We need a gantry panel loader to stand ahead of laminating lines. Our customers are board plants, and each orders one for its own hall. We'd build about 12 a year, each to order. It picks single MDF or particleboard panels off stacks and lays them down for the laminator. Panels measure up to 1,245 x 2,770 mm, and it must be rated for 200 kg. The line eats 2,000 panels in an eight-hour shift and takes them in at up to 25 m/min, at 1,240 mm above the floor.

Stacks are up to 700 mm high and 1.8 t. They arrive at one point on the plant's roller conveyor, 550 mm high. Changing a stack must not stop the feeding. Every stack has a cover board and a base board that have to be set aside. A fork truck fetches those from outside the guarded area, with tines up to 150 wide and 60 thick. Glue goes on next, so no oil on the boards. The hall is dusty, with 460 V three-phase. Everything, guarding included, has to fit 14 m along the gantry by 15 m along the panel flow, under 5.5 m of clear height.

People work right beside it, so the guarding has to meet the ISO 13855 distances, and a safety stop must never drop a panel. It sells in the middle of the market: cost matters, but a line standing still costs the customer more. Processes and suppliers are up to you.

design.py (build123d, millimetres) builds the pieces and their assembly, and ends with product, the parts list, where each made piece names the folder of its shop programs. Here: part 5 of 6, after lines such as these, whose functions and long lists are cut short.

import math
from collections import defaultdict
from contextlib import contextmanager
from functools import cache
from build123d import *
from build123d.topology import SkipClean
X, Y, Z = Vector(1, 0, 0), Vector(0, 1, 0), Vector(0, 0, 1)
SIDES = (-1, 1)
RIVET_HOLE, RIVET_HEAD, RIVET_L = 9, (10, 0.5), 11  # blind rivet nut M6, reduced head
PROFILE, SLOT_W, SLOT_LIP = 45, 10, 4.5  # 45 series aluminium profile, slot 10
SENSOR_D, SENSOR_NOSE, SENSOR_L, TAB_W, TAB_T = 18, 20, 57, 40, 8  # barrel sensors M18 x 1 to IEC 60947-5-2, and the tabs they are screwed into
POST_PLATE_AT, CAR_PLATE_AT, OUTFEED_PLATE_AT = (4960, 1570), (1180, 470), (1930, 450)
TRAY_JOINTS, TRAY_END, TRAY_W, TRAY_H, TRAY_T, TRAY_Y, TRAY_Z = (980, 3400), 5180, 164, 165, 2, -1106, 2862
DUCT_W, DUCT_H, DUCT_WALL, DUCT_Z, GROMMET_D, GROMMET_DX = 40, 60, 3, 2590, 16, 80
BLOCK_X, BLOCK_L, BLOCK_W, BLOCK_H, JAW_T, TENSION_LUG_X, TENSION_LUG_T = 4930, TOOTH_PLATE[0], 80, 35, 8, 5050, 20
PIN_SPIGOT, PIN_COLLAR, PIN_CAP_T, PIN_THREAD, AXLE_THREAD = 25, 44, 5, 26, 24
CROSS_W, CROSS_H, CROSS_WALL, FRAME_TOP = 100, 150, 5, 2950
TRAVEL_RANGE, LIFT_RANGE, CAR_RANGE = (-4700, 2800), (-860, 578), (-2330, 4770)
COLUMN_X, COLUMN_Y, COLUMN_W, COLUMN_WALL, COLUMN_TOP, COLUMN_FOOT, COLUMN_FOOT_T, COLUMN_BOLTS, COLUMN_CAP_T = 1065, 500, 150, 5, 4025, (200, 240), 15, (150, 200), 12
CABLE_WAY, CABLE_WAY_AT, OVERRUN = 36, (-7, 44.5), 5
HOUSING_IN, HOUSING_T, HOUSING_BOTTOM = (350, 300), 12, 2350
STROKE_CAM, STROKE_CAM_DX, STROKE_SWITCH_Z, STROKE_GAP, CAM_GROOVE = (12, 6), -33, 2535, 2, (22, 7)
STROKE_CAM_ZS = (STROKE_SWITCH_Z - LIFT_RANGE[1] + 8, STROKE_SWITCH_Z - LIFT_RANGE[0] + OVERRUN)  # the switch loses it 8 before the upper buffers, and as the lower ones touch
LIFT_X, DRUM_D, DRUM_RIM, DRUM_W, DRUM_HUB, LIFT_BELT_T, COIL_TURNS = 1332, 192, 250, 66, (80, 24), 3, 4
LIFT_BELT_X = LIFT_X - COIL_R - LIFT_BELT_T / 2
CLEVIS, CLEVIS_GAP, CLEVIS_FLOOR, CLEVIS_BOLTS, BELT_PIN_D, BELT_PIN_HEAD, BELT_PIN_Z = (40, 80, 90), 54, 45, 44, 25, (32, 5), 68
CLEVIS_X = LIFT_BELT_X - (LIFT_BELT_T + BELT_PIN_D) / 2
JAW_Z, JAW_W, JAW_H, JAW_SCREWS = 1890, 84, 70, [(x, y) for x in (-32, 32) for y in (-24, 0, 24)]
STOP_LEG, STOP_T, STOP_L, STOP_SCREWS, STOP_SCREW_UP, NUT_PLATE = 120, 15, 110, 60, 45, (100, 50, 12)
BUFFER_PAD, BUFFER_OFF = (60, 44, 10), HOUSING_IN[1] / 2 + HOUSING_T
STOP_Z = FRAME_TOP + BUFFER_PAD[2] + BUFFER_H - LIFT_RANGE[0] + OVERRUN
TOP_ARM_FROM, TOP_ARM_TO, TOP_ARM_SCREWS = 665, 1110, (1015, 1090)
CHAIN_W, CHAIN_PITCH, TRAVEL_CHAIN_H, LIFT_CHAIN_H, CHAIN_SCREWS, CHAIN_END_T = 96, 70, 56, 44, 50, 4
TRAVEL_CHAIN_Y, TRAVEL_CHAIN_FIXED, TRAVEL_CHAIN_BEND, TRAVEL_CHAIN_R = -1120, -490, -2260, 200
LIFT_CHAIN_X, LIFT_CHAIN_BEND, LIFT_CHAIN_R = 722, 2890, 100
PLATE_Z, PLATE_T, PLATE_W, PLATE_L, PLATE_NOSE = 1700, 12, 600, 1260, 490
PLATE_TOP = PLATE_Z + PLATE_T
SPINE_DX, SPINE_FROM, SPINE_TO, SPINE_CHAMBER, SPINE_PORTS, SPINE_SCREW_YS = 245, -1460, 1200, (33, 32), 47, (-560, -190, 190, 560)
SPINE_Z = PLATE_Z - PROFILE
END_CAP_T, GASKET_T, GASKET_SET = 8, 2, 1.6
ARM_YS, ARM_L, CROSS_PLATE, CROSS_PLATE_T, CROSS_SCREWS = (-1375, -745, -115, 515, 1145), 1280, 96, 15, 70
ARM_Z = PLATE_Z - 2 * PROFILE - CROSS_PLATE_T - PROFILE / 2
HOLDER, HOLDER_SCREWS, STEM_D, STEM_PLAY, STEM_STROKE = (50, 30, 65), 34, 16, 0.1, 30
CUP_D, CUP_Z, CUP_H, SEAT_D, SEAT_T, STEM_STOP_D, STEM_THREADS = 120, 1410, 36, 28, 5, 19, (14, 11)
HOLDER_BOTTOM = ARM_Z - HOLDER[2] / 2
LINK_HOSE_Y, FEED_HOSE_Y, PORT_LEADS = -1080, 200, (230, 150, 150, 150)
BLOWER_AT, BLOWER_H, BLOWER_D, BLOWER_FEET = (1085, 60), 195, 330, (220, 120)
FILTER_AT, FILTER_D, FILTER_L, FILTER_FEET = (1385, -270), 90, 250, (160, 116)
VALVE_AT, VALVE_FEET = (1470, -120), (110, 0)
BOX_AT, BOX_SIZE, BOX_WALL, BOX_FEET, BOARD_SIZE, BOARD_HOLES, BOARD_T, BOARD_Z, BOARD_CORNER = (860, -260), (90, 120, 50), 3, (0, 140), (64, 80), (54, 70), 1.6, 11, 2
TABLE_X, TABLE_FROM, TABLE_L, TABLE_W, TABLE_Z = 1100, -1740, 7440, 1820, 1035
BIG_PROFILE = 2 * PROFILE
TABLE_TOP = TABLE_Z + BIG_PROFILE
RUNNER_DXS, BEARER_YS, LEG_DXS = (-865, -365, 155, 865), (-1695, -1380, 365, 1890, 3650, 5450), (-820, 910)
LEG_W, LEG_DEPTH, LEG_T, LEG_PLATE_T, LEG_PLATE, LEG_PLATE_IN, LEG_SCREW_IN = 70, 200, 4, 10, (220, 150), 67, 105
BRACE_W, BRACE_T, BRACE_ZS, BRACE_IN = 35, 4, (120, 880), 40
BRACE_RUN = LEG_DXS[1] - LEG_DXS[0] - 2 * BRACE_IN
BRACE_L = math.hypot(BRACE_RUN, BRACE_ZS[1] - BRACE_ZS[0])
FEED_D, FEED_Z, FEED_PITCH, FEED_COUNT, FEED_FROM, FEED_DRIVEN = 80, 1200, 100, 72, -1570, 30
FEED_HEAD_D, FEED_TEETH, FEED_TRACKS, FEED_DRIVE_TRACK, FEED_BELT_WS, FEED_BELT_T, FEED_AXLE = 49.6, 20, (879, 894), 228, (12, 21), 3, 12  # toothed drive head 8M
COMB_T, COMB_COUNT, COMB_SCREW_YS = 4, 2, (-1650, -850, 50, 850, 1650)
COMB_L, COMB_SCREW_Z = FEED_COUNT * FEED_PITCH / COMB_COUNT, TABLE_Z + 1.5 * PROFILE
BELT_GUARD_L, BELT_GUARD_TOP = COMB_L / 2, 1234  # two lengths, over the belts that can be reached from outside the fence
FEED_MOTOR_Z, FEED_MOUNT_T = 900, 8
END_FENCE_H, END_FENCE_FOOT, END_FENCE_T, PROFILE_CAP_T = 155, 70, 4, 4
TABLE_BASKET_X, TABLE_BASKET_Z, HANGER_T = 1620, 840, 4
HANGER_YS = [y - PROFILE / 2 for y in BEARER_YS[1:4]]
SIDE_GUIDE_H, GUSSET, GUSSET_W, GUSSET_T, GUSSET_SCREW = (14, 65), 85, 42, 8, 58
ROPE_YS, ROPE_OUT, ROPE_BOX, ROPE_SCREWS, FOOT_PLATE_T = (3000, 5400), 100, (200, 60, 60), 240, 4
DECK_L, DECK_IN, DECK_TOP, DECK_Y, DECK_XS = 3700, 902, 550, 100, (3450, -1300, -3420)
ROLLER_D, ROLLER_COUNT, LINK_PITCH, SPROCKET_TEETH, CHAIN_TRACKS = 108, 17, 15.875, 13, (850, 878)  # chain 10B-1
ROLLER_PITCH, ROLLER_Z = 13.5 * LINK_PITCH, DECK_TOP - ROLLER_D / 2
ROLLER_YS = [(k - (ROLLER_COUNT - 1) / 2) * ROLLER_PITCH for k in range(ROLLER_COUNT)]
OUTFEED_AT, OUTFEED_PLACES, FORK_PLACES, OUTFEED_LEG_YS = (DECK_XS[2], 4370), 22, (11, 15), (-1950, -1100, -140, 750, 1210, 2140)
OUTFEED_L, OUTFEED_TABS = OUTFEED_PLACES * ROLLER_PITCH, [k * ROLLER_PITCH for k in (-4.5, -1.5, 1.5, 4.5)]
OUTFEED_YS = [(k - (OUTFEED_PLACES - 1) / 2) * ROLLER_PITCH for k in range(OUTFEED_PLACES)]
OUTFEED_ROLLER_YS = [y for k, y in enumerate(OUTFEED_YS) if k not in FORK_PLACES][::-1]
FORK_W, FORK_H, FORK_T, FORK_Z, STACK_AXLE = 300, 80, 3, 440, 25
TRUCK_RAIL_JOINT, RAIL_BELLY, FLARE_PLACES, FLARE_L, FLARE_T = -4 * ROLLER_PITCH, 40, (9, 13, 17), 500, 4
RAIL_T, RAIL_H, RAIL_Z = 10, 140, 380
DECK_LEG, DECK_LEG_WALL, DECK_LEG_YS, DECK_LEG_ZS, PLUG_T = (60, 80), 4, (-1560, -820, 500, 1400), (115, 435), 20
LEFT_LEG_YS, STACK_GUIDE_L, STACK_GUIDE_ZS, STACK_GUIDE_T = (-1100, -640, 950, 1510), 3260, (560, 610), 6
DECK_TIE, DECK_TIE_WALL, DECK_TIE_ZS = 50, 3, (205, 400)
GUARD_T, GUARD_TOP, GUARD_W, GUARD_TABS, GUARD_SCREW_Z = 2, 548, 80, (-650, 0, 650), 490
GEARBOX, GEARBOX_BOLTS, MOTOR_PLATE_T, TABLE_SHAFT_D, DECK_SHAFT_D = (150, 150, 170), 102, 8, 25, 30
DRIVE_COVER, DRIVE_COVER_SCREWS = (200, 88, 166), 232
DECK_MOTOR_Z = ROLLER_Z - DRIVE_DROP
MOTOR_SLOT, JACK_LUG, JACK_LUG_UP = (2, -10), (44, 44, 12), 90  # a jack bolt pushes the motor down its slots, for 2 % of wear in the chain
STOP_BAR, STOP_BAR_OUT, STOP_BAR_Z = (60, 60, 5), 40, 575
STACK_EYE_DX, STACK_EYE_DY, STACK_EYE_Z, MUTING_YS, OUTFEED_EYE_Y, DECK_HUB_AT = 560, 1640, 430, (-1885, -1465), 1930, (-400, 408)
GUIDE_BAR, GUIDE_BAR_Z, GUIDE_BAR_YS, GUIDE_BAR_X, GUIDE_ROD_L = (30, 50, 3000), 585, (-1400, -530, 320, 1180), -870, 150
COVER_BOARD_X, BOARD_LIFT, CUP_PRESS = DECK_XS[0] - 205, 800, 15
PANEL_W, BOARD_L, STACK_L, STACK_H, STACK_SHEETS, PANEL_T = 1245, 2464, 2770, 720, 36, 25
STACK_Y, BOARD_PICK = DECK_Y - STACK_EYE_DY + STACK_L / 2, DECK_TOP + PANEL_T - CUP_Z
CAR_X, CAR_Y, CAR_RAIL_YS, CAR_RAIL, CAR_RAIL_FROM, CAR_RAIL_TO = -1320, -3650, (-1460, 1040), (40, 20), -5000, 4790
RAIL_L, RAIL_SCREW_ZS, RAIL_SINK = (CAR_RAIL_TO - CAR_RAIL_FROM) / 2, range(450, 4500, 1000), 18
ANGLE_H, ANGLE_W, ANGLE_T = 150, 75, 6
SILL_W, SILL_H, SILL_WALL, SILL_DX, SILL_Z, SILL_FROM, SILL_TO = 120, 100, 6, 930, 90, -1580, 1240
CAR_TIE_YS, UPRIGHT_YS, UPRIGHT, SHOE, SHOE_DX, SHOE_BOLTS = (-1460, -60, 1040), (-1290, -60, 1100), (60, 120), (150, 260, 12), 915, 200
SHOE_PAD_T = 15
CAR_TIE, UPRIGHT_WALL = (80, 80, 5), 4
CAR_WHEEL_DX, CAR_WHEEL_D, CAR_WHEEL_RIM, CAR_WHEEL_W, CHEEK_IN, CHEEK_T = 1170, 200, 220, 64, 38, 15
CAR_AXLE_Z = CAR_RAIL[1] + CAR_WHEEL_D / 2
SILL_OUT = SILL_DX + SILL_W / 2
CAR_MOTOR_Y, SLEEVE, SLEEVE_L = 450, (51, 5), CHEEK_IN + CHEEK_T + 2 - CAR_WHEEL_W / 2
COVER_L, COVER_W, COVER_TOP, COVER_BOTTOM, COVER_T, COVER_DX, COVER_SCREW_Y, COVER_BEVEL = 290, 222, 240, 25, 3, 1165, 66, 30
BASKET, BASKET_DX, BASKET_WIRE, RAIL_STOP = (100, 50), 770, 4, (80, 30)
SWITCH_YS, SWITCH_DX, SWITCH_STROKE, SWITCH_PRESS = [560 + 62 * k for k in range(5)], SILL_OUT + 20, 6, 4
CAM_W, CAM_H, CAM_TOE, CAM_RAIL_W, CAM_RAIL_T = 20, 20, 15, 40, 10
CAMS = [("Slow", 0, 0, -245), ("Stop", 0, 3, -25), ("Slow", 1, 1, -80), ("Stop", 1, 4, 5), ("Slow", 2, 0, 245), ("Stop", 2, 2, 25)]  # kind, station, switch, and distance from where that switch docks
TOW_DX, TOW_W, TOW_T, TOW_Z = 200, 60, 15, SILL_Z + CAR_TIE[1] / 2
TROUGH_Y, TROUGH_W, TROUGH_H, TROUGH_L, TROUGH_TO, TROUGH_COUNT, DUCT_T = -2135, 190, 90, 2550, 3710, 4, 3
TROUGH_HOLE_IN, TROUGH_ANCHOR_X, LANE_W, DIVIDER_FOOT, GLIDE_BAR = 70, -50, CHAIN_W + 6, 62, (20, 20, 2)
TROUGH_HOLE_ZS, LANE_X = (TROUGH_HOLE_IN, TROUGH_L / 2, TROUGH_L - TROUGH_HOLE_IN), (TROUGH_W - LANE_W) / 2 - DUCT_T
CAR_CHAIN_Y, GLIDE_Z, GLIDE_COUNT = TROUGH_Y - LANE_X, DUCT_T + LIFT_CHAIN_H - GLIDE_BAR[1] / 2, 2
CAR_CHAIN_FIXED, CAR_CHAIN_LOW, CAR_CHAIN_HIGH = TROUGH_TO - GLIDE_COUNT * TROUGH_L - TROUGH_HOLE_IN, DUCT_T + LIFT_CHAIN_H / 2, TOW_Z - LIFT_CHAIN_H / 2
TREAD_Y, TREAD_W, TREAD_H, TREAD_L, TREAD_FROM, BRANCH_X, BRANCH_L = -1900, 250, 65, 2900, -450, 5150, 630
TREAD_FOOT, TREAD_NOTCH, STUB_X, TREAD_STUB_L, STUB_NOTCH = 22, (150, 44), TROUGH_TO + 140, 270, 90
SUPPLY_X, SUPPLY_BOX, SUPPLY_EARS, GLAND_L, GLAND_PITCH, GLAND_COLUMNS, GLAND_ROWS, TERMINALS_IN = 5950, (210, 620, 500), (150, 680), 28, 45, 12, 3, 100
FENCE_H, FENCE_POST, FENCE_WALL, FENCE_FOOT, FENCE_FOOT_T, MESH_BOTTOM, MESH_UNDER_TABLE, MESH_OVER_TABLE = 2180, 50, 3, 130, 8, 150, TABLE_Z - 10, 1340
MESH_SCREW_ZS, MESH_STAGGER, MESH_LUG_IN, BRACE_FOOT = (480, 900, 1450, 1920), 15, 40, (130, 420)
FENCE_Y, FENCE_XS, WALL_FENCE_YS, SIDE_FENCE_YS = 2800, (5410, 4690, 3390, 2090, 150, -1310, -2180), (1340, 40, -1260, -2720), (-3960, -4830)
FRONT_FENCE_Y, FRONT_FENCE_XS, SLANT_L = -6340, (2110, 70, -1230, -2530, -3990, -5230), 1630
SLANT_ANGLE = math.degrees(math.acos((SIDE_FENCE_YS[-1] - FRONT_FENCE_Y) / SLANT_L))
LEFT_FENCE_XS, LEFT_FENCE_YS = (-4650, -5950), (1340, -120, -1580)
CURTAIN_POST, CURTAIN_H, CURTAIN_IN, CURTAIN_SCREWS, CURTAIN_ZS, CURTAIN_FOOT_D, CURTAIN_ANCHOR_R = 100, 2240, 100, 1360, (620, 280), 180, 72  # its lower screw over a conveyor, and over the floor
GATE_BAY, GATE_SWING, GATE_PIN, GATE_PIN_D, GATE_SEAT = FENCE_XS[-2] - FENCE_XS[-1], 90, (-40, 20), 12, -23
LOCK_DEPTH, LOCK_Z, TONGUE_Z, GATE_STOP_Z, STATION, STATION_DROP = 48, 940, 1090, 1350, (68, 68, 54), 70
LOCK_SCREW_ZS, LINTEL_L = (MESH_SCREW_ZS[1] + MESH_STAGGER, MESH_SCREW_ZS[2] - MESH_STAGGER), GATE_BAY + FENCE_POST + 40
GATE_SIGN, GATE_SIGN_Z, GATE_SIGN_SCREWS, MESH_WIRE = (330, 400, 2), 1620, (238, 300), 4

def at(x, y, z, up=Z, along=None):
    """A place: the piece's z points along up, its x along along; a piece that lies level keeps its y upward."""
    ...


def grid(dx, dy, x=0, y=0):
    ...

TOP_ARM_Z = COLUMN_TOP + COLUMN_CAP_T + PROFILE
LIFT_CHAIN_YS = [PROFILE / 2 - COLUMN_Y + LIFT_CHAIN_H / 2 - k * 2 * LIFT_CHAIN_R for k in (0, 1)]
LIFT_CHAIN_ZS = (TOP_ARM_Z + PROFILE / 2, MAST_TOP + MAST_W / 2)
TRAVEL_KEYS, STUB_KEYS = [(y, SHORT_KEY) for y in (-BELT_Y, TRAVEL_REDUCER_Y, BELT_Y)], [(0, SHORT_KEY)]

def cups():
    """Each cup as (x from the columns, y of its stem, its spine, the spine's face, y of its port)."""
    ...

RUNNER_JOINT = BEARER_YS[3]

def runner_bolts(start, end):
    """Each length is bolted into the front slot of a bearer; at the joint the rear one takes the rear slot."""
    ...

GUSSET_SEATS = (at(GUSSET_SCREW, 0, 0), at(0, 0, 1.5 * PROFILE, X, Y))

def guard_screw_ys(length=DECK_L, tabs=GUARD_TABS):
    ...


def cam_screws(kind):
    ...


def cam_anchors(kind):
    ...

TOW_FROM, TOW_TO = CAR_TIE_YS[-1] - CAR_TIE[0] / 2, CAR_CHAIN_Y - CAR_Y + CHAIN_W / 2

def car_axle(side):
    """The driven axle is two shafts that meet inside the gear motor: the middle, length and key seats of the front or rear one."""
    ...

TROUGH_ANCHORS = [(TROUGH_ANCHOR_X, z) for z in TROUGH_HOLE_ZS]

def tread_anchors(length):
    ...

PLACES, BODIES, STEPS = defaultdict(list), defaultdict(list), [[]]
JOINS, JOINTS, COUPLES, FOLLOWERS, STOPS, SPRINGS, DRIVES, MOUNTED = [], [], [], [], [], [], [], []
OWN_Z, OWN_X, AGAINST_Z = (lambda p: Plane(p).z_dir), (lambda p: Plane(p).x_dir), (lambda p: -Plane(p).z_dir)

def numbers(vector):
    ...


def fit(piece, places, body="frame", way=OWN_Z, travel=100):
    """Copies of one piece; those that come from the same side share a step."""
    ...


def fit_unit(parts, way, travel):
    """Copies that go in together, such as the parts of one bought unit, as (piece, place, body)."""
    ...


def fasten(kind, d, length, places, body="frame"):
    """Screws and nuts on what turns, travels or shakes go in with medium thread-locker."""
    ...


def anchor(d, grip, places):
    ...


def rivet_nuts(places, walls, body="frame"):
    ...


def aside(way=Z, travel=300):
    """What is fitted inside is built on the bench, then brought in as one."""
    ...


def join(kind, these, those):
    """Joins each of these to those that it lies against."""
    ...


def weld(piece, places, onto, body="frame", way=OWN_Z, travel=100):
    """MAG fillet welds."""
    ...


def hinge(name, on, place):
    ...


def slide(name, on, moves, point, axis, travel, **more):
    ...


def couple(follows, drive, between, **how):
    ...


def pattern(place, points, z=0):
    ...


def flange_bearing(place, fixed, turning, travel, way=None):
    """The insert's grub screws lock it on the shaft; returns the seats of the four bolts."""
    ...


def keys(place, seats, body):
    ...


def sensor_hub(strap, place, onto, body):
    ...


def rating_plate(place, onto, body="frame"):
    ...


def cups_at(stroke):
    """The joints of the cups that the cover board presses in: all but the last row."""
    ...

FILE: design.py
def build_lift(guides, coils, chain_screws):
    """Columns, suction head, lifting belts and both energy chains."""
    body, columns = "lift", {}
    beside_table = {"travel": COVER_BOARD_X - COLUMN_X, "cover board": 0, **cups_at(PANEL_T)}  # where the full stroke is open; the board there presses the cups in
    slide("lift", "carriage", body, (COLUMN_X, 0, FRAME_TOP), Z, LIFT_RANGE, after=beside_table)
    for y in (-COLUMN_Y, COLUMN_Y):
        base = at(COLUMN_X, y, 0, Z, X * -math.copysign(1, y))
        with aside(-Z, 1700):
            foot = fit("Column foot", base * Pos(0, 0, PLATE_TOP), body)
            columns[y] = weld("Column", base * Pos(0, 0, PLATE_TOP + COLUMN_FOOT_T), foot, body)
            weld("Nut plate", base * at(0, COLUMN_W / 2 - COLUMN_WALL, STOP_Z + STOP_SCREW_UP, -Y), columns[y], body, Z, 200)
            weld("Column cap", base * Pos(0, 0, COLUMN_TOP), columns[y], body)
            if y < 0:
                weld("Stroke cam", base * Pos(STROKE_CAM_DX, -(COLUMN_W + STROKE_CAM[1]) / 2, STROKE_CAM_ZS[0]), columns[y], body, -Y)
        fit("Column stop", base * at(0, COLUMN_W / 2, STOP_Z, X), body, OWN_X)
        fasten("Bolt", 10, 30, [base * at(s * STOP_SCREWS / 2, COLUMN_W / 2 + STOP_T, STOP_Z + STOP_SCREW_UP, Y) for s in SIDES], body)
        fit("Buffer", base * at(0, BUFFER_OFF, STOP_Z, -Z), body, travel=20)
    fit("Column grommet", at(COLUMN_X + CABLE_WAY_AT[0], CABLE_WAY_AT[1] - COLUMN_Y, COLUMN_TOP + COLUMN_CAP_T, -Z), body, Z, 20)
    for name, roller, y in guides:
        couple(name, "lift", [roller] + columns[y], friction=True)

    with aside(-Z):
        fit("Head plate", at(COLUMN_X, 0, PLATE_Z), body)
        fit("Belt anchor", [at(CLEVIS_X, y, PLATE_TOP) for y in columns], body)
        fasten("Bolt", 12, 35, [at(CLEVIS_X, y + s * CLEVIS_BOLTS / 2, PLATE_Z, -Z) for y in columns for s in SIDES], body)
        pins = [at(CLEVIS_X, y, PLATE_TOP + BELT_PIN_Z, -Y) for y in columns]
        fit("Belt pin", [pin * Pos(0, 0, -CLEVIS[1] / 2) for pin in pins], body, Y)
        fit("Pin cap", [pin * Pos(0, 0, CLEVIS[1] / 2) for pin in pins], body, travel=30)
        fasten("Bolt", 12, 25, [pin * Pos(0, 0, CLEVIS[1] / 2 + PIN_CAP_T) for pin in pins], body)
        fit("Column grommet", at(COLUMN_X + CABLE_WAY_AT[0], -COLUMN_Y, PLATE_Z), body, -Z, 20)
        xs, crossings = [COLUMN_X + s * SPINE_DX for s in SIDES], [(COLUMN_X + s * SPINE_DX, y) for s in SIDES for y in ARM_YS]
        under, arm_top = PLATE_Z - BIG_PROFILE, ARM_Z + PROFILE / 2
        for piece, x in zip(("Left spine", "Right spine"), xs):
            fit(piece, at(x, SPINE_FROM, SPINE_Z, Y), body, -Z)
        fit("Slot nut", [at(x, y, PLATE_Z, Z, Y) for x in xs for y in SPINE_SCREW_YS] + [at(x, y + s * CROSS_SCREWS / 2, under, -Z, Y) for x, y in crossings for s in SIDES], body, Y, 2700)
        fasten("Screw", 8, 20, [at(x, y, PLATE_TOP) for x in xs for y in SPINE_SCREW_YS], body)
        ends = [at(x, y, SPINE_Z, Y * s) for x in xs for s, y in zip(SIDES, (SPINE_FROM, SPINE_TO))]
        fit("Spine gasket", ends, body)
        fit("Spine cap", [end * Pos(0, 0, GASKET_SET) for end in ends[1::2]], body)
        fit("Gauge cap", [end * Pos(0, 0, GASKET_SET) for end in ends[::2]], body)
        fasten("Screw", 6, 20, [p for end in ends for p in pattern(end, grid(0, SPINE_PORTS), GASKET_SET + END_CAP_T)], body)
        fit_unit([(piece, ends[2] * Pos(0, 0, GASKET_SET + END_CAP_T), body) for piece in ("Gauge case", "Gauge dial")], -Y, 20)
        fit("Screw plug", ends[0] * Pos(0, 0, GASKET_SET + END_CAP_T), body, travel=20)
        fit("Cross plate", [at(x, y, arm_top) for x, y in crossings], body, -Z)
        fasten("Screw", 8, 25, [at(x, y + s * CROSS_SCREWS / 2, arm_top, -Z) for x, y in crossings for s in SIDES], body)
        arms = fit("Cup arm", [at(COLUMN_X, y, ARM_Z, X) for y in ARM_YS], body, -Z)
        fit("Slot nut", [at(x + s * CROSS_SCREWS / 2, y, arm_top) for x, y in crossings for s in SIDES], body, X, ARM_L)
        stems = [(COLUMN_X + dx, y) for dx, y, *_ in cups()]
        fit("Twin slot nut", [at(x, y + HOLDER[1] / 2, ARM_Z, -Y) for x, y in stems], body, X, ARM_L)
        join("press", fit("Arm cap", [at(COLUMN_X + s * ARM_L / 2, y, ARM_Z, X * s) for y in ARM_YS for s in SIDES], body, travel=20), arms)
        fasten("Screw", 8, 25, [at(x + s * CROSS_SCREWS / 2, y, under) for x, y in crossings for s in SIDES], body)
        holders = fit("Cup holder", [at(x, y, ARM_Z) for x, y in stems], body, -Y)
        fasten("Screw", 6, 40, [at(x + s * HOLDER_SCREWS / 2, y - HOLDER[1] / 2, ARM_Z, -Y) for x, y in stems for s in SIDES], body)
        for k, ((x, y), holder) in enumerate(zip(stems, holders), 1):
            name, seat = f"cup {k}", CUP_Z + CUP_H + SEAT_T
            slide(name, body, name, (x, y, ARM_Z), Z, (0, STEM_STROKE))
            with aside(-Z, 170):
                stem = fit("Cup stem", at(x, y, CUP_Z + CUP_H), name)
                fit_unit([(piece, at(x, y, CUP_Z), name) for piece in ("Cup plate", "Cup lip")], -Z, 20)
                spring = fit("Cup spring", at(x, y, seat), name, Z, 170)
            elbow = fit("Stem elbow", at(x, y, HOLDER_BOTTOM + HOLDER[2], Z, Y * -math.copysign(1, y)), name, Z, 15)
            SPRINGS.append({"copy": spring[0], "from": [name, [x, y, seat]], "to": [body, [x, y, HOLDER_BOTTOM]]})
            STOPS.extend([{"joint": name, "at": 0, "between": elbow + [holder]}, {"joint": name, "at": STEM_STROKE, "between": stem + [holder]}])
        port = lambda side, face, y: at(COLUMN_X + side * SPINE_DX + face * PROFILE / 2, y, SPINE_Z, X * face)
        fit("Tube fitting", [port(*cup[2:]) for cup in cups()], body, travel=10)
        fit("Hose barb", [port(s, -s, LINK_HOSE_Y) for s in SIDES] + [port(1, 1, FEED_HOSE_Y)], body, travel=10)
        for piece, spot, feet, d, length, t in (("Blower", BLOWER_AT, BLOWER_FEET, 10, 20, 6), ("Filter", FILTER_AT, FILTER_FEET, 6, 14, 4), ("Vacuum valve", VALVE_AT, VALVE_FEET, 6, 14, 4), ("Terminal box", BOX_AT, BOX_FEET, 6, 14, 4)):
            fit(piece, at(*spot, PLATE_TOP), body)
            for seat in pattern(at(*spot, PLATE_TOP), grid(*feet), t):
                fasten("Bolt" if d > 6 else "Screw", d, length, seat, body)
        fit("Buffer", [at(COLUMN_X - (HOUSING_IN[0] + HOUSING_T) / 2, y, PLATE_TOP) for y in columns], body, travel=20)
        box = at(*BOX_AT, PLATE_TOP)
        fit("Head board", box * Pos(0, 0, BOARD_Z), body)
        fasten("Screw", 3, 8, pattern(box, grid(*BOARD_HOLES), BOARD_Z + BOARD_T), body)
        fit("Terminal lid", box * Pos(0, 0, BOX_SIZE[2]), body)
        fasten("Screw", 4, 12, pattern(box, grid(BOX_SIZE[0] - 12, BOX_SIZE[1] - 12), BOX_SIZE[2] + BOX_WALL), body)
    fasten("Bolt", 12, 30, [p for y in columns for p in pattern(at(COLUMN_X, y, PLATE_TOP), grid(*COLUMN_BOLTS), COLUMN_FOOT_T)], body)

    belts = fit("Lift belt", pins, body, "threaded")
    jaws = [at(LIFT_BELT_X + LIFT_BELT_T / 2, y, JAW_Z, X) for y in columns]
    fit("Tapped jaw", [jaw * at(0, 0, -2 * LIFT_BELT_T, -Z) for jaw in jaws], body, travel=30)
    join("clamp", fit("Belt jaw", jaws, body, travel=30), belts)
    fasten("Sunk screw", 6, 20, [p for jaw in jaws for p in pattern(jaw, JAW_SCREWS, JAW_T)], body)
    couple("lift shaft", "lift", (coils[0], belts[0]), friction=True)

    fit("Top arm", at(TOP_ARM_FROM, -COLUMN_Y, TOP_ARM_Z, X), body, Z)
    fasten("Screw", 8, 100, [at(x, -COLUMN_Y, TOP_ARM_Z + PROFILE) for x in TOP_ARM_SCREWS], body)
    fit("Twin slot nut", at(LIFT_CHAIN_X, PROFILE / 2 - COLUMN_Y, LIFT_CHAIN_ZS[0], Y), body, -X)
    fit("Lift chain", at(LIFT_CHAIN_X, 0, 0, X), body, "threaded")
    fasten("Screw", 6, 14, [at(LIFT_CHAIN_X + s * HOLDER_SCREWS / 2, PROFILE / 2 - COLUMN_Y + CHAIN_END_T, LIFT_CHAIN_ZS[0], Y) for s in SIDES], body)
    fit("Lift chain root", at(LIFT_CHAIN_X, 0, 0, X), "carriage", Z, 500)
    fasten("Screw", 6, 12, [at(LIFT_CHAIN_X + s * CHAIN_SCREWS / 2, LIFT_CHAIN_YS[1] - LIFT_CHAIN_H / 2 + CHAIN_END_T, LIFT_CHAIN_ZS[1], Y) for s in SIDES], "carriage")
    fit("Travel chain bed", at(0, TRAVEL_CHAIN_Y, 0, -Y), way=Z, travel=200)
    fixed_end = [at(TRAVEL_CHAIN_FIXED, TRAVEL_CHAIN_Y + s * CHAIN_SCREWS / 2, TRAY_Z, -Z) for s in SIDES]
    fasten("Screw", 6, 12, [p * at(0, 0, -TRAY_T - CHAIN_END_T, -Z) for p in fixed_end])
    fasten("Nut", 6, None, fixed_end)
    fit("Travel chain", at(0, TRAVEL_CHAIN_Y, 0, -Y), "carriage", "threaded")
    fasten("Screw", 6, 16, [p * Pos(0, 0, RIVET_HEAD[1] + CHAIN_END_T) for p in chain_screws], "carriage")


def gearmotor(kind, name, place, on, t):
    """A gear motor, screwed to a plate t thick."""
    unit = fit_unit([(f"{kind} gearmotor", place, on), (f"{kind} gearmotor shaft", place, hinge(name, on, place))], OWN_Z(place), 100)
    fasten("Bolt", 10, 25, [place * at(x, y, -t, -Z) for x, y in grid(GEARBOX_BOLTS, GEARBOX_BOLTS)], on)
    return unit


def motor_wheel(piece, place, d, z, body, way):
    """A pulley or sprocket, keyed to a gear motor and held by a set screw."""
    wheel = fit(piece, place, body, way, 60)
    fasten("Set screw", 6, 8, place * at(-d / 2 - 8, 0, z, -X), body)
    return wheel


def build_table():
    legs = [at(TABLE_X + dx, y, 0, Z, Y * s) for y in BEARER_YS[1:] for s, dx in zip(SIDES, LEG_DXS)]
    under = TABLE_Z - BIG_PROFILE
    for leg in legs:
        with aside():
            MOUNTED.extend(foot := fit("Leg plate", leg * Pos(0, LEG_PLATE_IN, 0)))
            weld("Leg plate", leg * Pos(0, LEG_PLATE_IN, under - LEG_PLATE_T), weld("Table leg", leg * Pos(0, 0, LEG_PLATE_T), foot))
    anchor(8, LEG_PLATE_T, [p for leg in legs for p in pattern(leg, grid(PROFILE, 0, 0, LEG_SCREW_IN))])
    slope = math.degrees(math.atan2(BRACE_ZS[1] - BRACE_ZS[0], BRACE_RUN))
    braces = [at(TABLE_X + sum(LEG_DXS) / 2, y + s * LEG_DEPTH / 2, sum(BRACE_ZS) / 2, Y * s) * Rot(0, 0, -slope) for y in BEARER_YS[1:] for s in SIDES]
    fit("Table brace", braces)
    fasten("Screw", 8, 16, [p for brace in braces for p in pattern(brace, grid(BRACE_L, 0), BRACE_T)])
    fasten("Nut", 8, None, [brace * at(x, y, -LEG_T, -Z) for brace in braces for x, y in grid(BRACE_L, 0)])
    bearers = fit("Table bearer", [at(TABLE_X, y, TABLE_Z - PROFILE, X) for y in BEARER_YS], way=Z)
    feet = [(leg * Pos(x, LEG_SCREW_IN, under)).position for leg in legs for x in (-PROFILE / 2, PROFILE / 2)]
    crossings = [(TABLE_X + dx, y) for dx in RUNNER_DXS for y in runner_bolts(TABLE_FROM, RUNNER_JOINT) + runner_bolts(RUNNER_JOINT, TABLE_FROM + TABLE_L)]
    gussets = [at(TABLE_X + dx + s * PROFILE, BEARER_YS[0] + PROFILE / 2, TABLE_Z, Z, X * s) for dx, s in zip(RUNNER_DXS[1:], (1, -1))]
    corners = [at(TABLE_X + s * (TABLE_W / 2 - PROFILE), TABLE_FROM, TABLE_Z - PROFILE, -Y) for s in SIDES]
    corner_screws, gusset_screws = [p for corner in corners for p in pattern(corner, grid(0, PROFILE))], [[gusset * seat for gusset in gussets] for seat in GUSSET_SEATS]
    hangers = [at(TABLE_BASKET_X, y, under, -Z) for y in HANGER_YS]
    fit("Slot nut", [at(*p, -Z) for p in feet] + hangers + [at(x, y, TABLE_Z) for x, y in crossings] + corner_screws + gusset_screws[0], way=X, travel=TABLE_W)
    join("press", fit("Profile cap", [at(TABLE_X + s * TABLE_W / 2, y, TABLE_Z - PROFILE, X * s) for y in BEARER_YS for s in SIDES], travel=20), bearers)
    fit("Corner plate", corners)
    fasten("Screw", 8, 16, [p * Pos(0, 0, COMB_T) for p in corner_screws])
    fasten("Screw", 8, 20, [at(*(p - Z * LEG_PLATE_T), -Z) for p in feet])
    fit("Table basket", at(TABLE_BASKET_X, 0, TABLE_BASKET_Z), way=-Y, travel=3800)
    fasten("Screw", 8, 16, [p * Pos(0, 0, HANGER_T) for p in hangers])
    runners = [name for piece, y in (("Front runner", TABLE_FROM), ("Rear runner", RUNNER_JOINT)) for name in fit(piece, [at(TABLE_X + dx, y, TABLE_Z + PROFILE, Y) for dx in RUNNER_DXS], way=Z)]
    fasten("Screw", 8, 100, [at(x, y, TABLE_TOP) for x, y in crossings])
    combs = {s: [at(TABLE_X + s * TABLE_W / 2, FEED_FROM - FEED_PITCH / 2 + (k + 0.5) * COMB_L, FEED_Z, X * s) for k in range(COMB_COUNT)] for s in SIDES}
    comb_screws = {s: [comb * Pos(y, COMB_SCREW_Z - FEED_Z) for comb in combs[s] for y in COMB_SCREW_YS] for s in SIDES}
    fence_screws = [at(TABLE_X + dx - math.copysign(PROFILE / 2, dx), TABLE_FROM + PROFILE / 2, TABLE_TOP, Z, Y) for dx in RUNNER_DXS]
    strip_screws = [Pos(0, FENCE_Y - TABLE_FROM - PROFILE / 2) * p for p in fence_screws]
    drive_y = FEED_FROM + FEED_DRIVEN * FEED_PITCH
    mount = at(TABLE_X + RUNNER_DXS[2] + PROFILE, drive_y, FEED_MOTOR_Z, X)
    mount_screws = pattern(mount, grid(150, PROFILE, 0, TABLE_Z + PROFILE - FEED_MOTOR_Z))
    rope_switch, rope_eye = [at(TABLE_X - TABLE_W / 2, y, TABLE_Z + PROFILE / 2, -X) for y in ROPE_YS]
    rope_screws = pattern(rope_switch, grid(ROPE_SCREWS, 0))
    fit("Slot nut", comb_screws[-1] + comb_screws[1] + fence_screws + strip_screws + mount_screws + gusset_screws[1] + rope_screws + [rope_eye], way=-Y, travel=TABLE_L)
    fit("Gusset", gussets)
    fasten("Screw", 8, 20, [p * Pos(0, 0, GUSSET_T) for p in gusset_screws[0] + gusset_screws[1]])
    join("press", fit("Profile cap", [at(TABLE_X + dx, y, TABLE_Z + PROFILE, Y * s) for dx in RUNNER_DXS for s, y in zip(SIDES, (TABLE_FROM, TABLE_FROM + TABLE_L))], travel=20), runners)
    fit("End fence", at(TABLE_X, TABLE_FROM, TABLE_TOP, X), way=Z)
    fasten("Screw", 8, 16, [p * Pos(0, 0, END_FENCE_T) for p in fence_screws])
    fit("Gap strip", at(TABLE_X, FENCE_Y, TABLE_TOP))
    fasten("Screw", 8, 16, [p * Pos(0, 0, END_FENCE_T) for p in strip_screws])
    fit("Feed motor plate", mount)
    fasten("Screw", 8, 20, [p * Pos(0, 0, FEED_MOUNT_T) for p in mount_screws])
    motor = gearmotor("Table", "table motor", at(*mount.position, -X), "frame", FEED_MOUNT_T)
    pulley = motor_wheel("Feed pulley", at(TABLE_X + FEED_DRIVE_TRACK, drive_y, FEED_MOTOR_Z, X, -Y), TABLE_SHAFT_D, 10, "table motor", OWN_Z)
    DRIVES.append({"joint": "table motor", "by": motor, "rated": 50, "peak": 75, "speed": 715})
    rollers, names = [], [f"feed roller {k + 1}" for k in range(FEED_COUNT)]
    fit("Roller comb", combs[-1])
    fit("Side guide", combs[-1][0] * Pos(0, 0, COMB_T))
    fasten("Screw", 8, 20, [p * Pos(0, 0, 2 * COMB_T) for p in comb_screws[-1][:len(COMB_SCREW_YS)]])
    fasten("Screw", 8, 16, [p * Pos(0, 0, COMB_T) for p in comb_screws[-1][len(COMB_SCREW_YS):]])
    for k, name in enumerate(names):
        place = at(TABLE_X, FEED_FROM + k * FEED_PITCH, FEED_Z, X)
        rollers.append(fit_unit([("Feed axle", place, "frame"), ("Driven roller" if k == FEED_DRIVEN else "Feed roller", place, hinge(name, "frame", place))], X, 1900)[1])
    belts = fit("Feed belt", [at(TABLE_X + FEED_TRACKS[k % 2], FEED_FROM + (k + 0.5) * FEED_PITCH, FEED_Z, X) for k in range(FEED_COUNT - 1)], way="wound")
    belt = fit("Feed drive belt", at(TABLE_X + FEED_DRIVE_TRACK, drive_y, (FEED_Z + FEED_MOTOR_Z) / 2, X, Z), way="wound")
    fit("Belt guard", [at(TABLE_X + TABLE_W / 2, combs[1][-1].position.Y + s * BELT_GUARD_L / 2, 0, -Y) for s in SIDES], way=X)
    for comb in (combs[1][0], combs[1][-1] * Pos(0, 0, GUARD_T)):
        fit("Roller comb", comb)
        fasten("Screw", 8, 16, pattern(comb, [(y, COMB_SCREW_Z - FEED_Z) for y in COMB_SCREW_YS], COMB_T))
    fit("Rope switch", rope_switch)
    fasten("Screw", 8, 16, [p * Pos(0, 0, FOOT_PLATE_T) for p in rope_screws])
    fit("Rope eye", rope_eye, travel=15)
    couple(names[FEED_DRIVEN], "table motor", [rollers[FEED_DRIVEN]] + pulley, belt=belt[0])
    for k, near in [(k, k + 1) for k in reversed(range(FEED_DRIVEN))] + [(k, k - 1) for k in range(FEED_DRIVEN + 1, FEED_COUNT)]:
        couple(names[k], names[near], (rollers[k], rollers[near]), belt=belts[min(k, near)])


def motor_plate(deck, web, y, rails, body="frame"):
    seat = weld("Motor plate", deck * at(DECK_IN + web, y, DECK_MOTOR_Z, X), rails, body)
    weld("Jack lug", deck * at(DECK_IN + web + MOTOR_PLATE_T + JACK_LUG[0] / 2, y, DECK_MOTOR_Z + JACK_LUG_UP), seat, body, OWN_X)


def eye_arms(deck, label):
    """Where a deck's photo-eyes look up between its rollers: one near each end, or on the outfeed conveyor one at its end and a pair on each side of the light curtain."""
    spots = [p for y in MUTING_YS for p in grid(2 * STACK_EYE_DX, 0, 0, y)] + [(-STACK_EYE_DX, OUTFEED_EYE_Y)] if label == "outfeed" else grid(0, 2 * STACK_EYE_DY, -STACK_EYE_DX)
    return [deck * at(x, y, STACK_EYE_Z, -Z, X * math.copysign(1, x)) for x, y in spots]


def lay_rollers(deck, label, on, way, travel, ys=ROLLER_YS):
    places = [deck * at(0, y, ROLLER_Z, X) for y in ys]
    return [fit_unit([("Stack axle", p, on), ("Stack roller", p, hinge(f"{label} roller {k}", on, p))], way, travel)[1] for k, p in enumerate(places, 1)]


def drive_rollers(deck, label, on, rollers, web, way, ys=ROLLER_YS):
    """Axle bolts, gear motor and chains of one deck, whose rails are web thick; the motor points along way, and drives the last two rollers."""
    fasten("Bolt", 12, 30 if web > 8 else 25, [deck * at(s * (DECK_IN + web), y, ROLLER_Z, X * s) for s in SIDES for y in ys], on)
    name, y, count = f"{label} motor", sum(ys[-2:]) / 2, len(ys)
    motor = gearmotor("Deck" if way.Y < 0 else "Mirrored", name, deck * at(DECK_IN + web + MOTOR_PLATE_T, y, DECK_MOTOR_Z, X, way), on, MOTOR_PLATE_T)
    sprocket = motor_wheel("Drive sprocket", deck * at(CHAIN_TRACKS[0], y, DECK_MOTOR_Z, -X, way), DECK_SHAFT_D, 11, name, OWN_Z)
    loops = [("Long chain loop" if abs(b - a) > 1.5 * ROLLER_PITCH else "Chain loop", deck * at(CHAIN_TRACKS[(count - k) % 2], (a + b) / 2, ROLLER_Z, X), on) for k, (a, b) in enumerate(zip(ys, ys[1:-1]))]
    chains = fit_unit(loops + [("Drive chain", deck * at(CHAIN_TRACKS[0], y, DECK_MOTOR_Z, X), on)], "wound", 0)
    jack = deck * at(DECK_IN + web + MOTOR_PLATE_T + JACK_LUG[0] / 2, y, DECK_MOTOR_Z)
    fasten("Nut", 10, None, jack * Pos(0, 0, JACK_LUG_UP + JACK_LUG[2]), on)
    fasten("Bolt", 10, 50, jack * Pos(0, 0, GEARBOX[1] / 2 + 50), on)
    joints = [f"{label} roller {k + 1}" for k in range(count)]
    for joint, roller in zip(joints[-2:], rollers[-2:]):
        couple(joint, name, [roller] + sprocket, belt=chains[-1])
    for k in reversed(range(count - 2)):
        couple(joints[k], joints[k + 1], rollers[k:k + 2], belt=chains[k])
    fit("Drive cover", cover := deck * at(DECK_IN + web, y, DECK_MOTOR_Z, Z, Y), on, -OWN_X(deck))
    fasten("Screw", 6, 10, [cover * at(s * DRIVE_COVER_SCREWS / 2, GUARD_T, 0, Y) for s in SIDES], on)
    DRIVES.append({"joint": name, "by": motor, "rated": 200, "peak": 280, "speed": 160})  # the inverter holds the motor to what the chains bear


# Each conveyor's place, with the chains on its +x side, its rollers and its legs
DECKS = {
    "right": (at(DECK_XS[0], DECK_Y, 0), ROLLER_YS, DECK_LEG_YS),
    "left": (at(DECK_XS[1], DECK_Y, 0, Z, -X), ROLLER_YS[::-1], LEFT_LEG_YS),
    "outer": (at(DECK_XS[2], DECK_Y, 0, Z, -X), ROLLER_YS, DECK_LEG_YS),
    "outfeed": (at(*OUTFEED_AT, 0), OUTFEED_ROLLER_YS, OUTFEED_LEG_YS),
}


def build_stack_conveyors():
    for label, (deck, ys, leg_ys) in DECKS.items():
        long, rear = label == "outfeed", round(OWN_X(deck).X)
        length, tabs = (OUTFEED_L, OUTFEED_TABS) if long else (DECK_L, GUARD_TABS)
        spots, across, middle = [(s * (DECK_IN - DECK_LEG[0] / 2), y) for s in SIDES for y in leg_ys], OWN_X(deck), RAIL_Z + RAIL_H / 2
        feet = [deck * at(x, y, 0, Z, X * math.copysign(1, x)) for x, y in spots]
        with aside(Y if long else -Y, 4000):
            legs = fit("Deck leg", pattern(deck, spots, DECK_LEG_ZS[0]))
            weld("Leg plug", pattern(deck, spots, DECK_LEG_ZS[0] - PLUG_T), legs, way=-Z)
            weld("Deck tie", [deck * at(DECK_LEG[0] - DECK_IN, y, z, X) for y in leg_ys for z in DECK_TIE_ZS], legs, way=Y)
            if long:
                rails = weld("Outfeed rail", deck * at(DECK_IN + RAIL_T / 2, 0, middle, Y), legs, way=Z, travel=150)
                for piece in ("Short rail", "Notched rail"):
                    rails += weld(piece, deck * at(-DECK_IN - RAIL_T, 0, 0, X), legs + rails, way=-X)
                weld("Flared guide", [deck * at(-DECK_IN - RAIL_T / 2, OUTFEED_YS[k], RAIL_Z + RAIL_H, Y) for k in FLARE_PLACES], rails, way=Z)
                rating_plate(deck * at(DECK_IN + RAIL_T, *OUTFEED_PLATE_AT, X), rails)
                weld("Fork pocket", [deck * at(0, OUTFEED_YS[k], FORK_Z) for k in FORK_PLACES], rails)
            else:
                rails = weld("Deck rail", [deck * at(s * DECK_IN, 0, middle, X * s) for s in SIDES], legs)
            motor_plate(deck, RAIL_T, sum(ys[-2:]) / 2, rails)
            weld("Eye arm", eye_arms(deck, label), rails)
            fit("Photo eye", [arm * Pos(0, 0, TAB_T) for arm in eye_arms(deck, label)], travel=25)
            if label != "outer":
                arms = weld("Stop arm", [deck * at(s * (DECK_IN + RAIL_T / 2), rear * length / 2, 0, X * rear) for s in SIDES], rails, way=Y)
                weld("Board stop", deck * at(-DECK_IN, rear * (length / 2 + STOP_BAR_OUT), STOP_BAR_Z, X), arms, way=Y)
            if label != "right":
                sensor_hub("Box strap", deck * at(-DECK_IN, *DECK_HUB_AT, X), rails, "frame")
            else:
                weld("Guide lug", [deck * at(-DECK_IN - RAIL_T, y, GUIDE_BAR_Z - 65, -X) for y in GUIDE_BAR_YS], rails)
            fasten("Nut", 16, None, [deck * at(x, y, DECK_LEG_ZS[0] - PLUG_T, -Z) for x, y in spots])
            MOUNTED.extend(fit("Levelling foot", feet, way=-Z, travel=70))
            drive_rollers(deck, label, "frame", lay_rollers(deck, label, "frame", Z, 150, ys), RAIL_T, Y * -math.copysign(1, ys[-1]), ys)
            guards = [deck * at(DECK_IN + RAIL_T, s * rear * length / 4, 0, -Y) for s in SIDES]
            ends = [deck * at(DECK_IN + (RAIL_T - GUARD_W) / 2 - 1, s * rear * (length / 2 - 1), (RAIL_Z + GUARD_TOP - GUARD_T) / 2, Y * (-s * rear)) for s in SIDES]
            if long:
                fit("Outfeed guard", guards[0], way=Z, travel=200)
                with aside(Z, 200):
                    weld("Guard end", ends[1], fit("Rear outfeed guard", guards[1]), way=Y)
            else:
                with aside(Z, 200):
                    weld("Guard end", ends[0], fit("Chain guard", guards[0]), way=-Y)
                fit("Chain guard", guards[1], way=across)
            fasten("Screw", 6, 10, [deck * at(DECK_IN + RAIL_T + GUARD_T, y, GUARD_SCREW_Z, X) for y in guard_screw_ys(length, tabs)])
            if label == "left":
                fit("Stack guide", guide := deck * at(-DECK_IN - RAIL_T, 0, 0, -X))
                fasten("Screw", 6, 16, pattern(guide, [(y, GUARD_SCREW_Z) for y in guard_screw_ys()], STACK_GUIDE_T))
            if label == "right":
                lug = -DECK_IN - RAIL_T
                fasten("Nut", 16, None, [deck * at(x, y, GUIDE_BAR_Z, way) for y in GUIDE_BAR_YS for x, way in ((lug, X), (lug - RAIL_T, -X))])
                fit("Guide bar", deck * at(GUIDE_BAR_X, 0, GUIDE_BAR_Z, Y, X), way=Z)
                fasten("Rod", 16, GUIDE_ROD_L, [deck * at(GUIDE_BAR_X + 1 - GUIDE_ROD_L, y, GUIDE_BAR_Z, -X) for y in GUIDE_BAR_YS])
        anchor(10, 8, [foot * Pos(75, 0) for foot in feet])
    fit("Panel stack", at(DECK_XS[1] - 30, STACK_Y, DECK_TOP), way=-Y, travel=3000)
    for piece, x, y in (("Cover board", COVER_BOARD_X, -430), ("Base board", DECK_XS[2], STACK_Y)):
        slide(piece.lower(), "frame", piece.lower(), (x, y, DECK_TOP), Z, (0, BOARD_LIFT), loose=True)
        fit(piece, at(x, y, DECK_TOP), piece.lower(), -Y, 3000)

def build_car():
    body, car, rails = "car", at(CAR_X, CAR_Y, 0), []
    for y in CAR_RAIL_YS:
        for x in (CAR_RAIL_FROM, CAR_RAIL_FROM + RAIL_L):
            rails += fit("Car rail", at(x, CAR_Y + y, CAR_RAIL[1] / 2, X), way=Z)
            MOUNTED.extend(fit("Rail screw", [at(x + z, CAR_Y + y, 0) for z in RAIL_SCREW_ZS], travel=30))
        weld("Rail stop", [at(x, CAR_Y + y, CAR_RAIL[1] + RAIL_STOP[1] / 2, X) for x in (CAR_RAIL_FROM + 10, CAR_RAIL_TO - RAIL_STOP[0] - 10)], rails, way=Z)
    MOUNTED.extend(rails)
    cams = defaultdict(list)
    for kind, station, k, dx in CAMS:
        place = at(DECK_XS[station] + SWITCH_DX + dx, CAR_Y + SWITCH_YS[k], 0)
        MOUNTED.extend(fit(f"{kind} cam rail", place))
        anchor(8, CAM_RAIL_T, pattern(place, cam_anchors(kind)))
        cams[k] += fit(f"{kind} cam", place * at(0, CAM_W / 2, CAM_RAIL_T, -Y), way=Z)
        fasten("Screw", 5, 12, pattern(place, cam_screws(kind), CAM_RAIL_T + 5))
    slide("car", "frame", body, (CAR_X, CAR_Y, CAR_AXLE_Z), X, CAR_RANGE, lifts_off=True)
    wheels = [(s, y) for s in SIDES for y in CAR_RAIL_YS]
    cheek_at = lambda s, middle: car * at(s * CAR_WHEEL_DX, middle + s * CHEEK_T / 2, CAR_AXLE_Z, Y * -s)
    with aside():
        sills = fit("Drive sill", car * at(-SILL_DX, SILL_FROM, SILL_Z, Y), body)
        ties = weld("Car tie", [car * at(SILL_W / 2 - SILL_DX, y, SILL_Z, X) for y in CAR_TIE_YS], sills, body)
        sills += weld("Switch sill", car * at(SILL_DX, SILL_FROM, SILL_Z, Y), ties, body, X)
        weld("Shoe pad", [car * at(s * SHOE_DX, y, SILL_Z + SILL_H / 2, Z, X * s) for s in SIDES for y in UPRIGHT_YS], sills, body)
        weld("Tow arm", car * at(TOW_DX, (TOW_FROM + TOW_TO) / 2, TOW_Z), ties, body)
        cheeks = weld("Wheel cheek", [cheek_at(s, y + e * (CHEEK_IN + CHEEK_T / 2)) for s, y in wheels for e in SIDES], sills, body, OWN_X)
        weld("Torque cheek", cheek_at(-1, CAR_MOTOR_Y + CHEEK_T / 2), sills, body, OWN_X)
        weld("Cover lug", [car * at(s * CAR_WHEEL_DX, y + e * (CHEEK_IN + 20), COVER_TOP - COVER_T - JAW_T, Z, X * e) for s, y in wheels for e in SIDES], cheeks, body)
        for name, s, ys in (("car axle", -1, CAR_RAIL_YS), ("car wheel 1", 1, CAR_RAIL_YS[:1]), ("car wheel 2", 1, CAR_RAIL_YS[1:])):
            axle_at, bolts = lambda y: car * at(s * CAR_WHEEL_DX, y, CAR_AXLE_Z, Y, X), []
            hinge(name, body, axle_at(sum(ys) / len(ys)))
            with aside(X * s):
                if s < 0:
                    seat = car * at(-CAR_WHEEL_DX, CAR_MOTOR_Y, CAR_AXLE_Z, -Y, -X)
                    motor = fit_unit([("Car gearmotor", seat, body), ("Car gearmotor shaft", seat * Rot(0, 0, 180), name)], Z, 100)
                    DRIVES.append({"joint": "car", "by": motor, "rated": 3100, "peak": 6000, "speed": 100, "brake": True})
                    for side, piece in zip(SIDES, ("Long axle", "Short axle")):
                        middle, _, seats = car_axle(side)
                        with aside(Y * side):
                            fit(piece, axle_at(middle), name)
                            keys(axle_at(middle), seats[:1], name)
                else:
                    fit("Stub axle", axle_at(ys[0]), name)
                for y in ys:
                    out = int(math.copysign(1, y))
                    inner, outer = [lambda dy, e=e: car * at(s * CAR_WHEEL_DX, y + e * dy, CAR_AXLE_Z, Y * e) for e in (-out, out)]
                    bolts.append(flange_bearing(inner(CHEEK_IN + CHEEK_T), body, name, 220, Y * out))
                    fit("Wheel sleeve", inner(CAR_WHEEL_W / 2), name, Y * out, 170)
                    keys(axle_at(y), STUB_KEYS, name)
                    wheel = fit("Guided wheel" if y > 0 else "Floating wheel", axle_at(y), name, Y * out, 150)
                    fit("Wheel sleeve", outer(CAR_WHEEL_W / 2), name, Y * out, 80)
                    bolts.append(flange_bearing(outer(CHEEK_IN + CHEEK_T), body, name, 80))
                couple(name, "car", wheel + [rails[2 * (y > 0)]], friction=True)
            for seats in bolts:
                for pair in (seats[::2], seats[1::2]):
                    fasten("Bolt", 14, 30, pair, body)
        fasten("Bolt", 10, 30, [seat * at(x, y, -CHEEK_T, -Z) for x, y in grid(GEARBOX_BOLTS, GEARBOX_BOLTS)], body)
        for s, y in wheels:
            place = car * at(s * CAR_WHEEL_DX, y, 0, Y * -s)
            with aside(Z, 250):
                hood = fit("Cover hood", place, body)
                for e, z in ((-1, -COVER_W / 2), (1, COVER_W / 2 - COVER_T)):
                    weld("Axle side" if s < 0 and e * y < 0 else "Cover side", place * Pos(0, 0, z), hood, body, Y * -s * e)
        fasten("Screw", 8, 12, [car * at(s * CAR_WHEEL_DX, y + e * COVER_SCREW_Y, COVER_TOP) for s, y in wheels for e in SIDES], body)
        switches = [car * at(SILL_OUT, y, SILL_Z, X) for y in SWITCH_YS]
        for k, place in enumerate(switches):
            name, pressed = f"switch {k + 1}", SWITCH_PRESS * any(cam[1:3] == (1, k) for cam in CAMS)
            slide(name, body, name, numbers((place * Pos(0, -56, 20)).position), Z, (-pressed, SWITCH_STROKE - pressed))
            _, plunger = fit_unit([("Limit switch", place, body), ("Switch plunger", place * Pos(0, pressed), name)], X, 50)
            FOLLOWERS.append({"joint": name, "between": [plunger, *cams[k]], "toward": -1})
        fasten("Screw", 5, 45, [p for switch in switches for p in pattern(switch, grid(0, 40), 40)], body)
        basket = car * at(BASKET_DX, 0, SILL_Z + CAR_TIE[1] / 2)
        fit("Wire basket", basket, body)
        fasten("Screw", 5, 8, pattern(basket, [(0, y) for y in CAR_TIE_YS], 3), body)
        shoe_z = SILL_Z + SILL_H / 2 + SHOE_PAD_T
        for s in SIDES:
            with aside():
                shoes = fit("Upright shoe", [car * at(s * SHOE_DX, y, shoe_z, Z, X * s) for y in UPRIGHT_YS], body)
                uprights = weld("Upright", [car * at(s * (DECK_IN - UPRIGHT[0] / 2), y, shoe_z + SHOE[2]) for y in UPRIGHT_YS], shoes, body)
                angle = weld("Car angle", car * at(s * (DECK_IN + ANGLE_T / 2) + ANGLE_T / 2, 0, GUARD_TOP, -Y, -X), uprights, body, X * s)
                if s > 0:
                    motor_plate(car, ANGLE_T, sum(ROLLER_YS[-2:]) / 2, angle, body)
                    rating_plate(car * at(DECK_IN + ANGLE_T, *CAR_PLATE_AT, X), angle, body)
                else:
                    weld("Car eye arm", eye_arms(car, "car"), angle, body)
                    sensor_hub("Hub strap", car * at(-DECK_IN, *DECK_HUB_AT, X), angle, body)
            fasten("Bolt", 12, 25, [car * at(s * SILL_DX, y + e * SHOE_BOLTS / 2, shoe_z + SHOE[2]) for y in UPRIGHT_YS for e in SIDES], body)
        rollers = lay_rollers(car, "car deck", body, Y, DECK_L)
        fit("Photo eye", [arm * Pos(0, 0, TAB_T) for arm in eye_arms(car, "car")], body, travel=25)
    drive_rollers(car, "car deck", body, rollers, ANGLE_T, Y)
    fit("Car chain", at(0, CAR_CHAIN_Y, 0, -Y), body, "threaded")
    towed = grid(0, CHAIN_SCREWS, CAR_X + TOW_DX, CAR_CHAIN_Y)
    fasten("Screw", 6, 25, [at(x, y, TOW_Z + TOW_T) for x, y in towed], body)
    fasten("Nut", 6, None, [at(x, y, TOW_Z - CHAIN_END_T, -Z) for x, y in towed], body)


def build_floor_ducts():
    MOUNTED.extend(fit("Supply box", box := at(SUPPLY_X, TREAD_Y, 0)))
    anchor(8, LEG_PLATE_T, pattern(box, grid(*SUPPLY_EARS)))
    troughs = [at(TROUGH_TO - k * TROUGH_L, TROUGH_Y, 0, -X) for k in range(TROUGH_COUNT)]
    MOUNTED.extend(fit("Cable trough", troughs, way=Z))
    for s in SIDES:
        bars = [trough * Pos(LANE_X + s * (LANE_W - GLIDE_BAR[0]) / 2, GLIDE_Z) for trough in troughs[:GLIDE_COUNT]]
        seats = [bar * at(s * (GLIDE_BAR[0] / 2 + DUCT_T), 0, z, X * s) for bar in bars for z in TROUGH_HOLE_ZS]
        if s < 0:
            fit("Trough divider", troughs, way=Z)
        fit("Glide bar", bars, way=Z)
        fasten("Screw", 6, 30, seats)
        fasten("Nut", 6, None, [seat * at(0, 0, -DUCT_T - GLIDE_BAR[0], -Z) for seat in seats])
    anchor(6, 2 * DUCT_T, [trough * at(x, 0, z, Y) for trough in troughs for x, z in TROUGH_ANCHORS])
    treads = [at(TREAD_FROM + k * TREAD_L, TREAD_Y, 0, X) for k in range(2)]
    stub, branch = [at(x, TREAD_Y + s * (TREAD_W / 2 + 10), 0, Y * s) for s, x in zip(SIDES, (STUB_X, BRANCH_X))]
    for piece, places, length in (("Tread cover", treads, TREAD_L - 2), ("Tread branch", [branch], BRANCH_L), ("Tread stub", [stub], TREAD_STUB_L)):
        MOUNTED.extend(fit(piece, places, way=Z))
        anchor(6, DUCT_T, [place * at(x, 0, z, Y) for place in places for x, z in tread_anchors(length)])
    fit("Car chain bed", at(0, CAR_CHAIN_Y, 0, -Y), way=Z)
    anchor(6, DUCT_T + CHAIN_END_T, [at(x, y, 0) for x, y in grid(0, CHAIN_SCREWS, CAR_CHAIN_FIXED, CAR_CHAIN_Y)])


def floor_plates(piece, places, anchors=grid(FENCE_FOOT, FENCE_FOOT)):
    MOUNTED.extend(plates := fit(piece, places))
    anchor(10, FENCE_FOOT_T, [p for place in places for p in pattern(place, anchors)])
    return plates


def on_posts(parts, seats, posts, t=FOOT_PLATE_T):
    """Screws a unit, as (piece, place) on the bare faces of posts, through lugs t thick into rivet nuts; it stands off by their heads."""
    out = OWN_Z(seats[0])
    rivet_nuts(seats, posts)
    names = fit_unit([(piece, Pos(out * RIVET_HEAD[1]) * place, "frame") for piece, place in parts], out, 60)
    fasten("Screw", 6, 16, [seat * Pos(0, 0, RIVET_HEAD[1] + t) for seat in seats])
    return names


def light_curtain(face, post):
    """face lies on the post at the lower screw, with its x along the beams."""
    on_posts([("Light curtain", face)], [face * at(0, 0, z, X) for z in (0, CURTAIN_SCREWS)], post)


def stop_station(spot, out, post):
    face = at(*spot, MESH_SCREW_ZS[2], out) * Pos(0, 0, FENCE_POST / 2)
    on_posts([("Stop station", face), ("Station knob", face * Pos(0, -STATION_DROP, STATION[2]))], pattern(face, grid(0, 2 * MESH_STAGGER)), post)


def build_gate(place, posts):
    """It opens outward."""
    weld("Gate lintel", place * at(-LINTEL_L / 2, FENCE_H - DUCT_H / 2, -(FENCE_POST + DUCT_W) / 2, X, -Z), posts, way=AGAINST_Z(place))
    for y in MESH_SCREW_ZS[::3]:
        face = place * Pos(GATE_BAY / 2, y, FENCE_POST / 2)
        pin = on_posts([("Gate hinge", face)], pattern(face, grid(0, 2 * MESH_STAGGER)), posts)
    axis = {"at": numbers((face * Pos(GATE_PIN[0], 0, GATE_PIN[1] + RIVET_HEAD[1])).position), "axis": [0, 0, 1]}
    face = place * Pos(-GATE_BAY / 2, 0, FENCE_POST / 2)
    lock, _ = on_posts([("Gate lock", face), ("Gate stop knob", face * Pos(0, GATE_STOP_Z, STATION[2]))], pattern(face, [(0, y) for y in LOCK_SCREW_ZS]), posts)
    leaf = fit("Gate leaf", middle := place * Pos(0, 0, RIVET_HEAD[1]), "gate", Z, 40)
    STEPS[-1][-1]["turn"] = {**axis, "angle": GATE_SWING / 2}
    signs = [middle * at(0, GATE_SIGN_Z, s * MESH_WIRE / 2, Z * s) for s in SIDES]
    fit("Gate sign", signs, "gate")
    fasten("Screw", 5, 16, pattern(signs[1], grid(*GATE_SIGN_SCREWS), GATE_SIGN[2]), "gate")
    fasten("Nut", 5, None, pattern(signs[0], grid(*GATE_SIGN_SCREWS), GATE_SIGN[2]), "gate")
    JOINTS.append({"name": "gate", "type": "hinge", "on": "frame", "moves": "gate", **axis, "range": [0, GATE_SWING], "holds_by": "hand"})
    STOPS.extend([{"joint": "gate", "at": 0, "between": leaf + [lock]}, {"joint": "gate", "at": GATE_SWING, "between": leaf + pin}])


def fence_lines():
    """The posts of each run of fence, anticlockwise round the cell; the last run ends on the first post, and light curtains close the other gaps."""
    right, left, slant = FENCE_XS[0], LEFT_FENCE_XS[1], Vector(0, SLANT_L).rotate(Axis.Z, -SLANT_ANGLE)
    return [
        [(right, y) for y in reversed(WALL_FENCE_YS + SIDE_FENCE_YS)] + [(x, FENCE_Y) for x in FENCE_XS],
        [(x, FENCE_Y) for x in LEFT_FENCE_XS] + [(left, y) for y in LEFT_FENCE_YS],
        [(x, FRONT_FENCE_Y) for x in (left, *FRONT_FENCE_XS[::-1])],
        [(right - slant.X, FRONT_FENCE_Y), (right, SIDE_FENCE_YS[-1])],
    ]
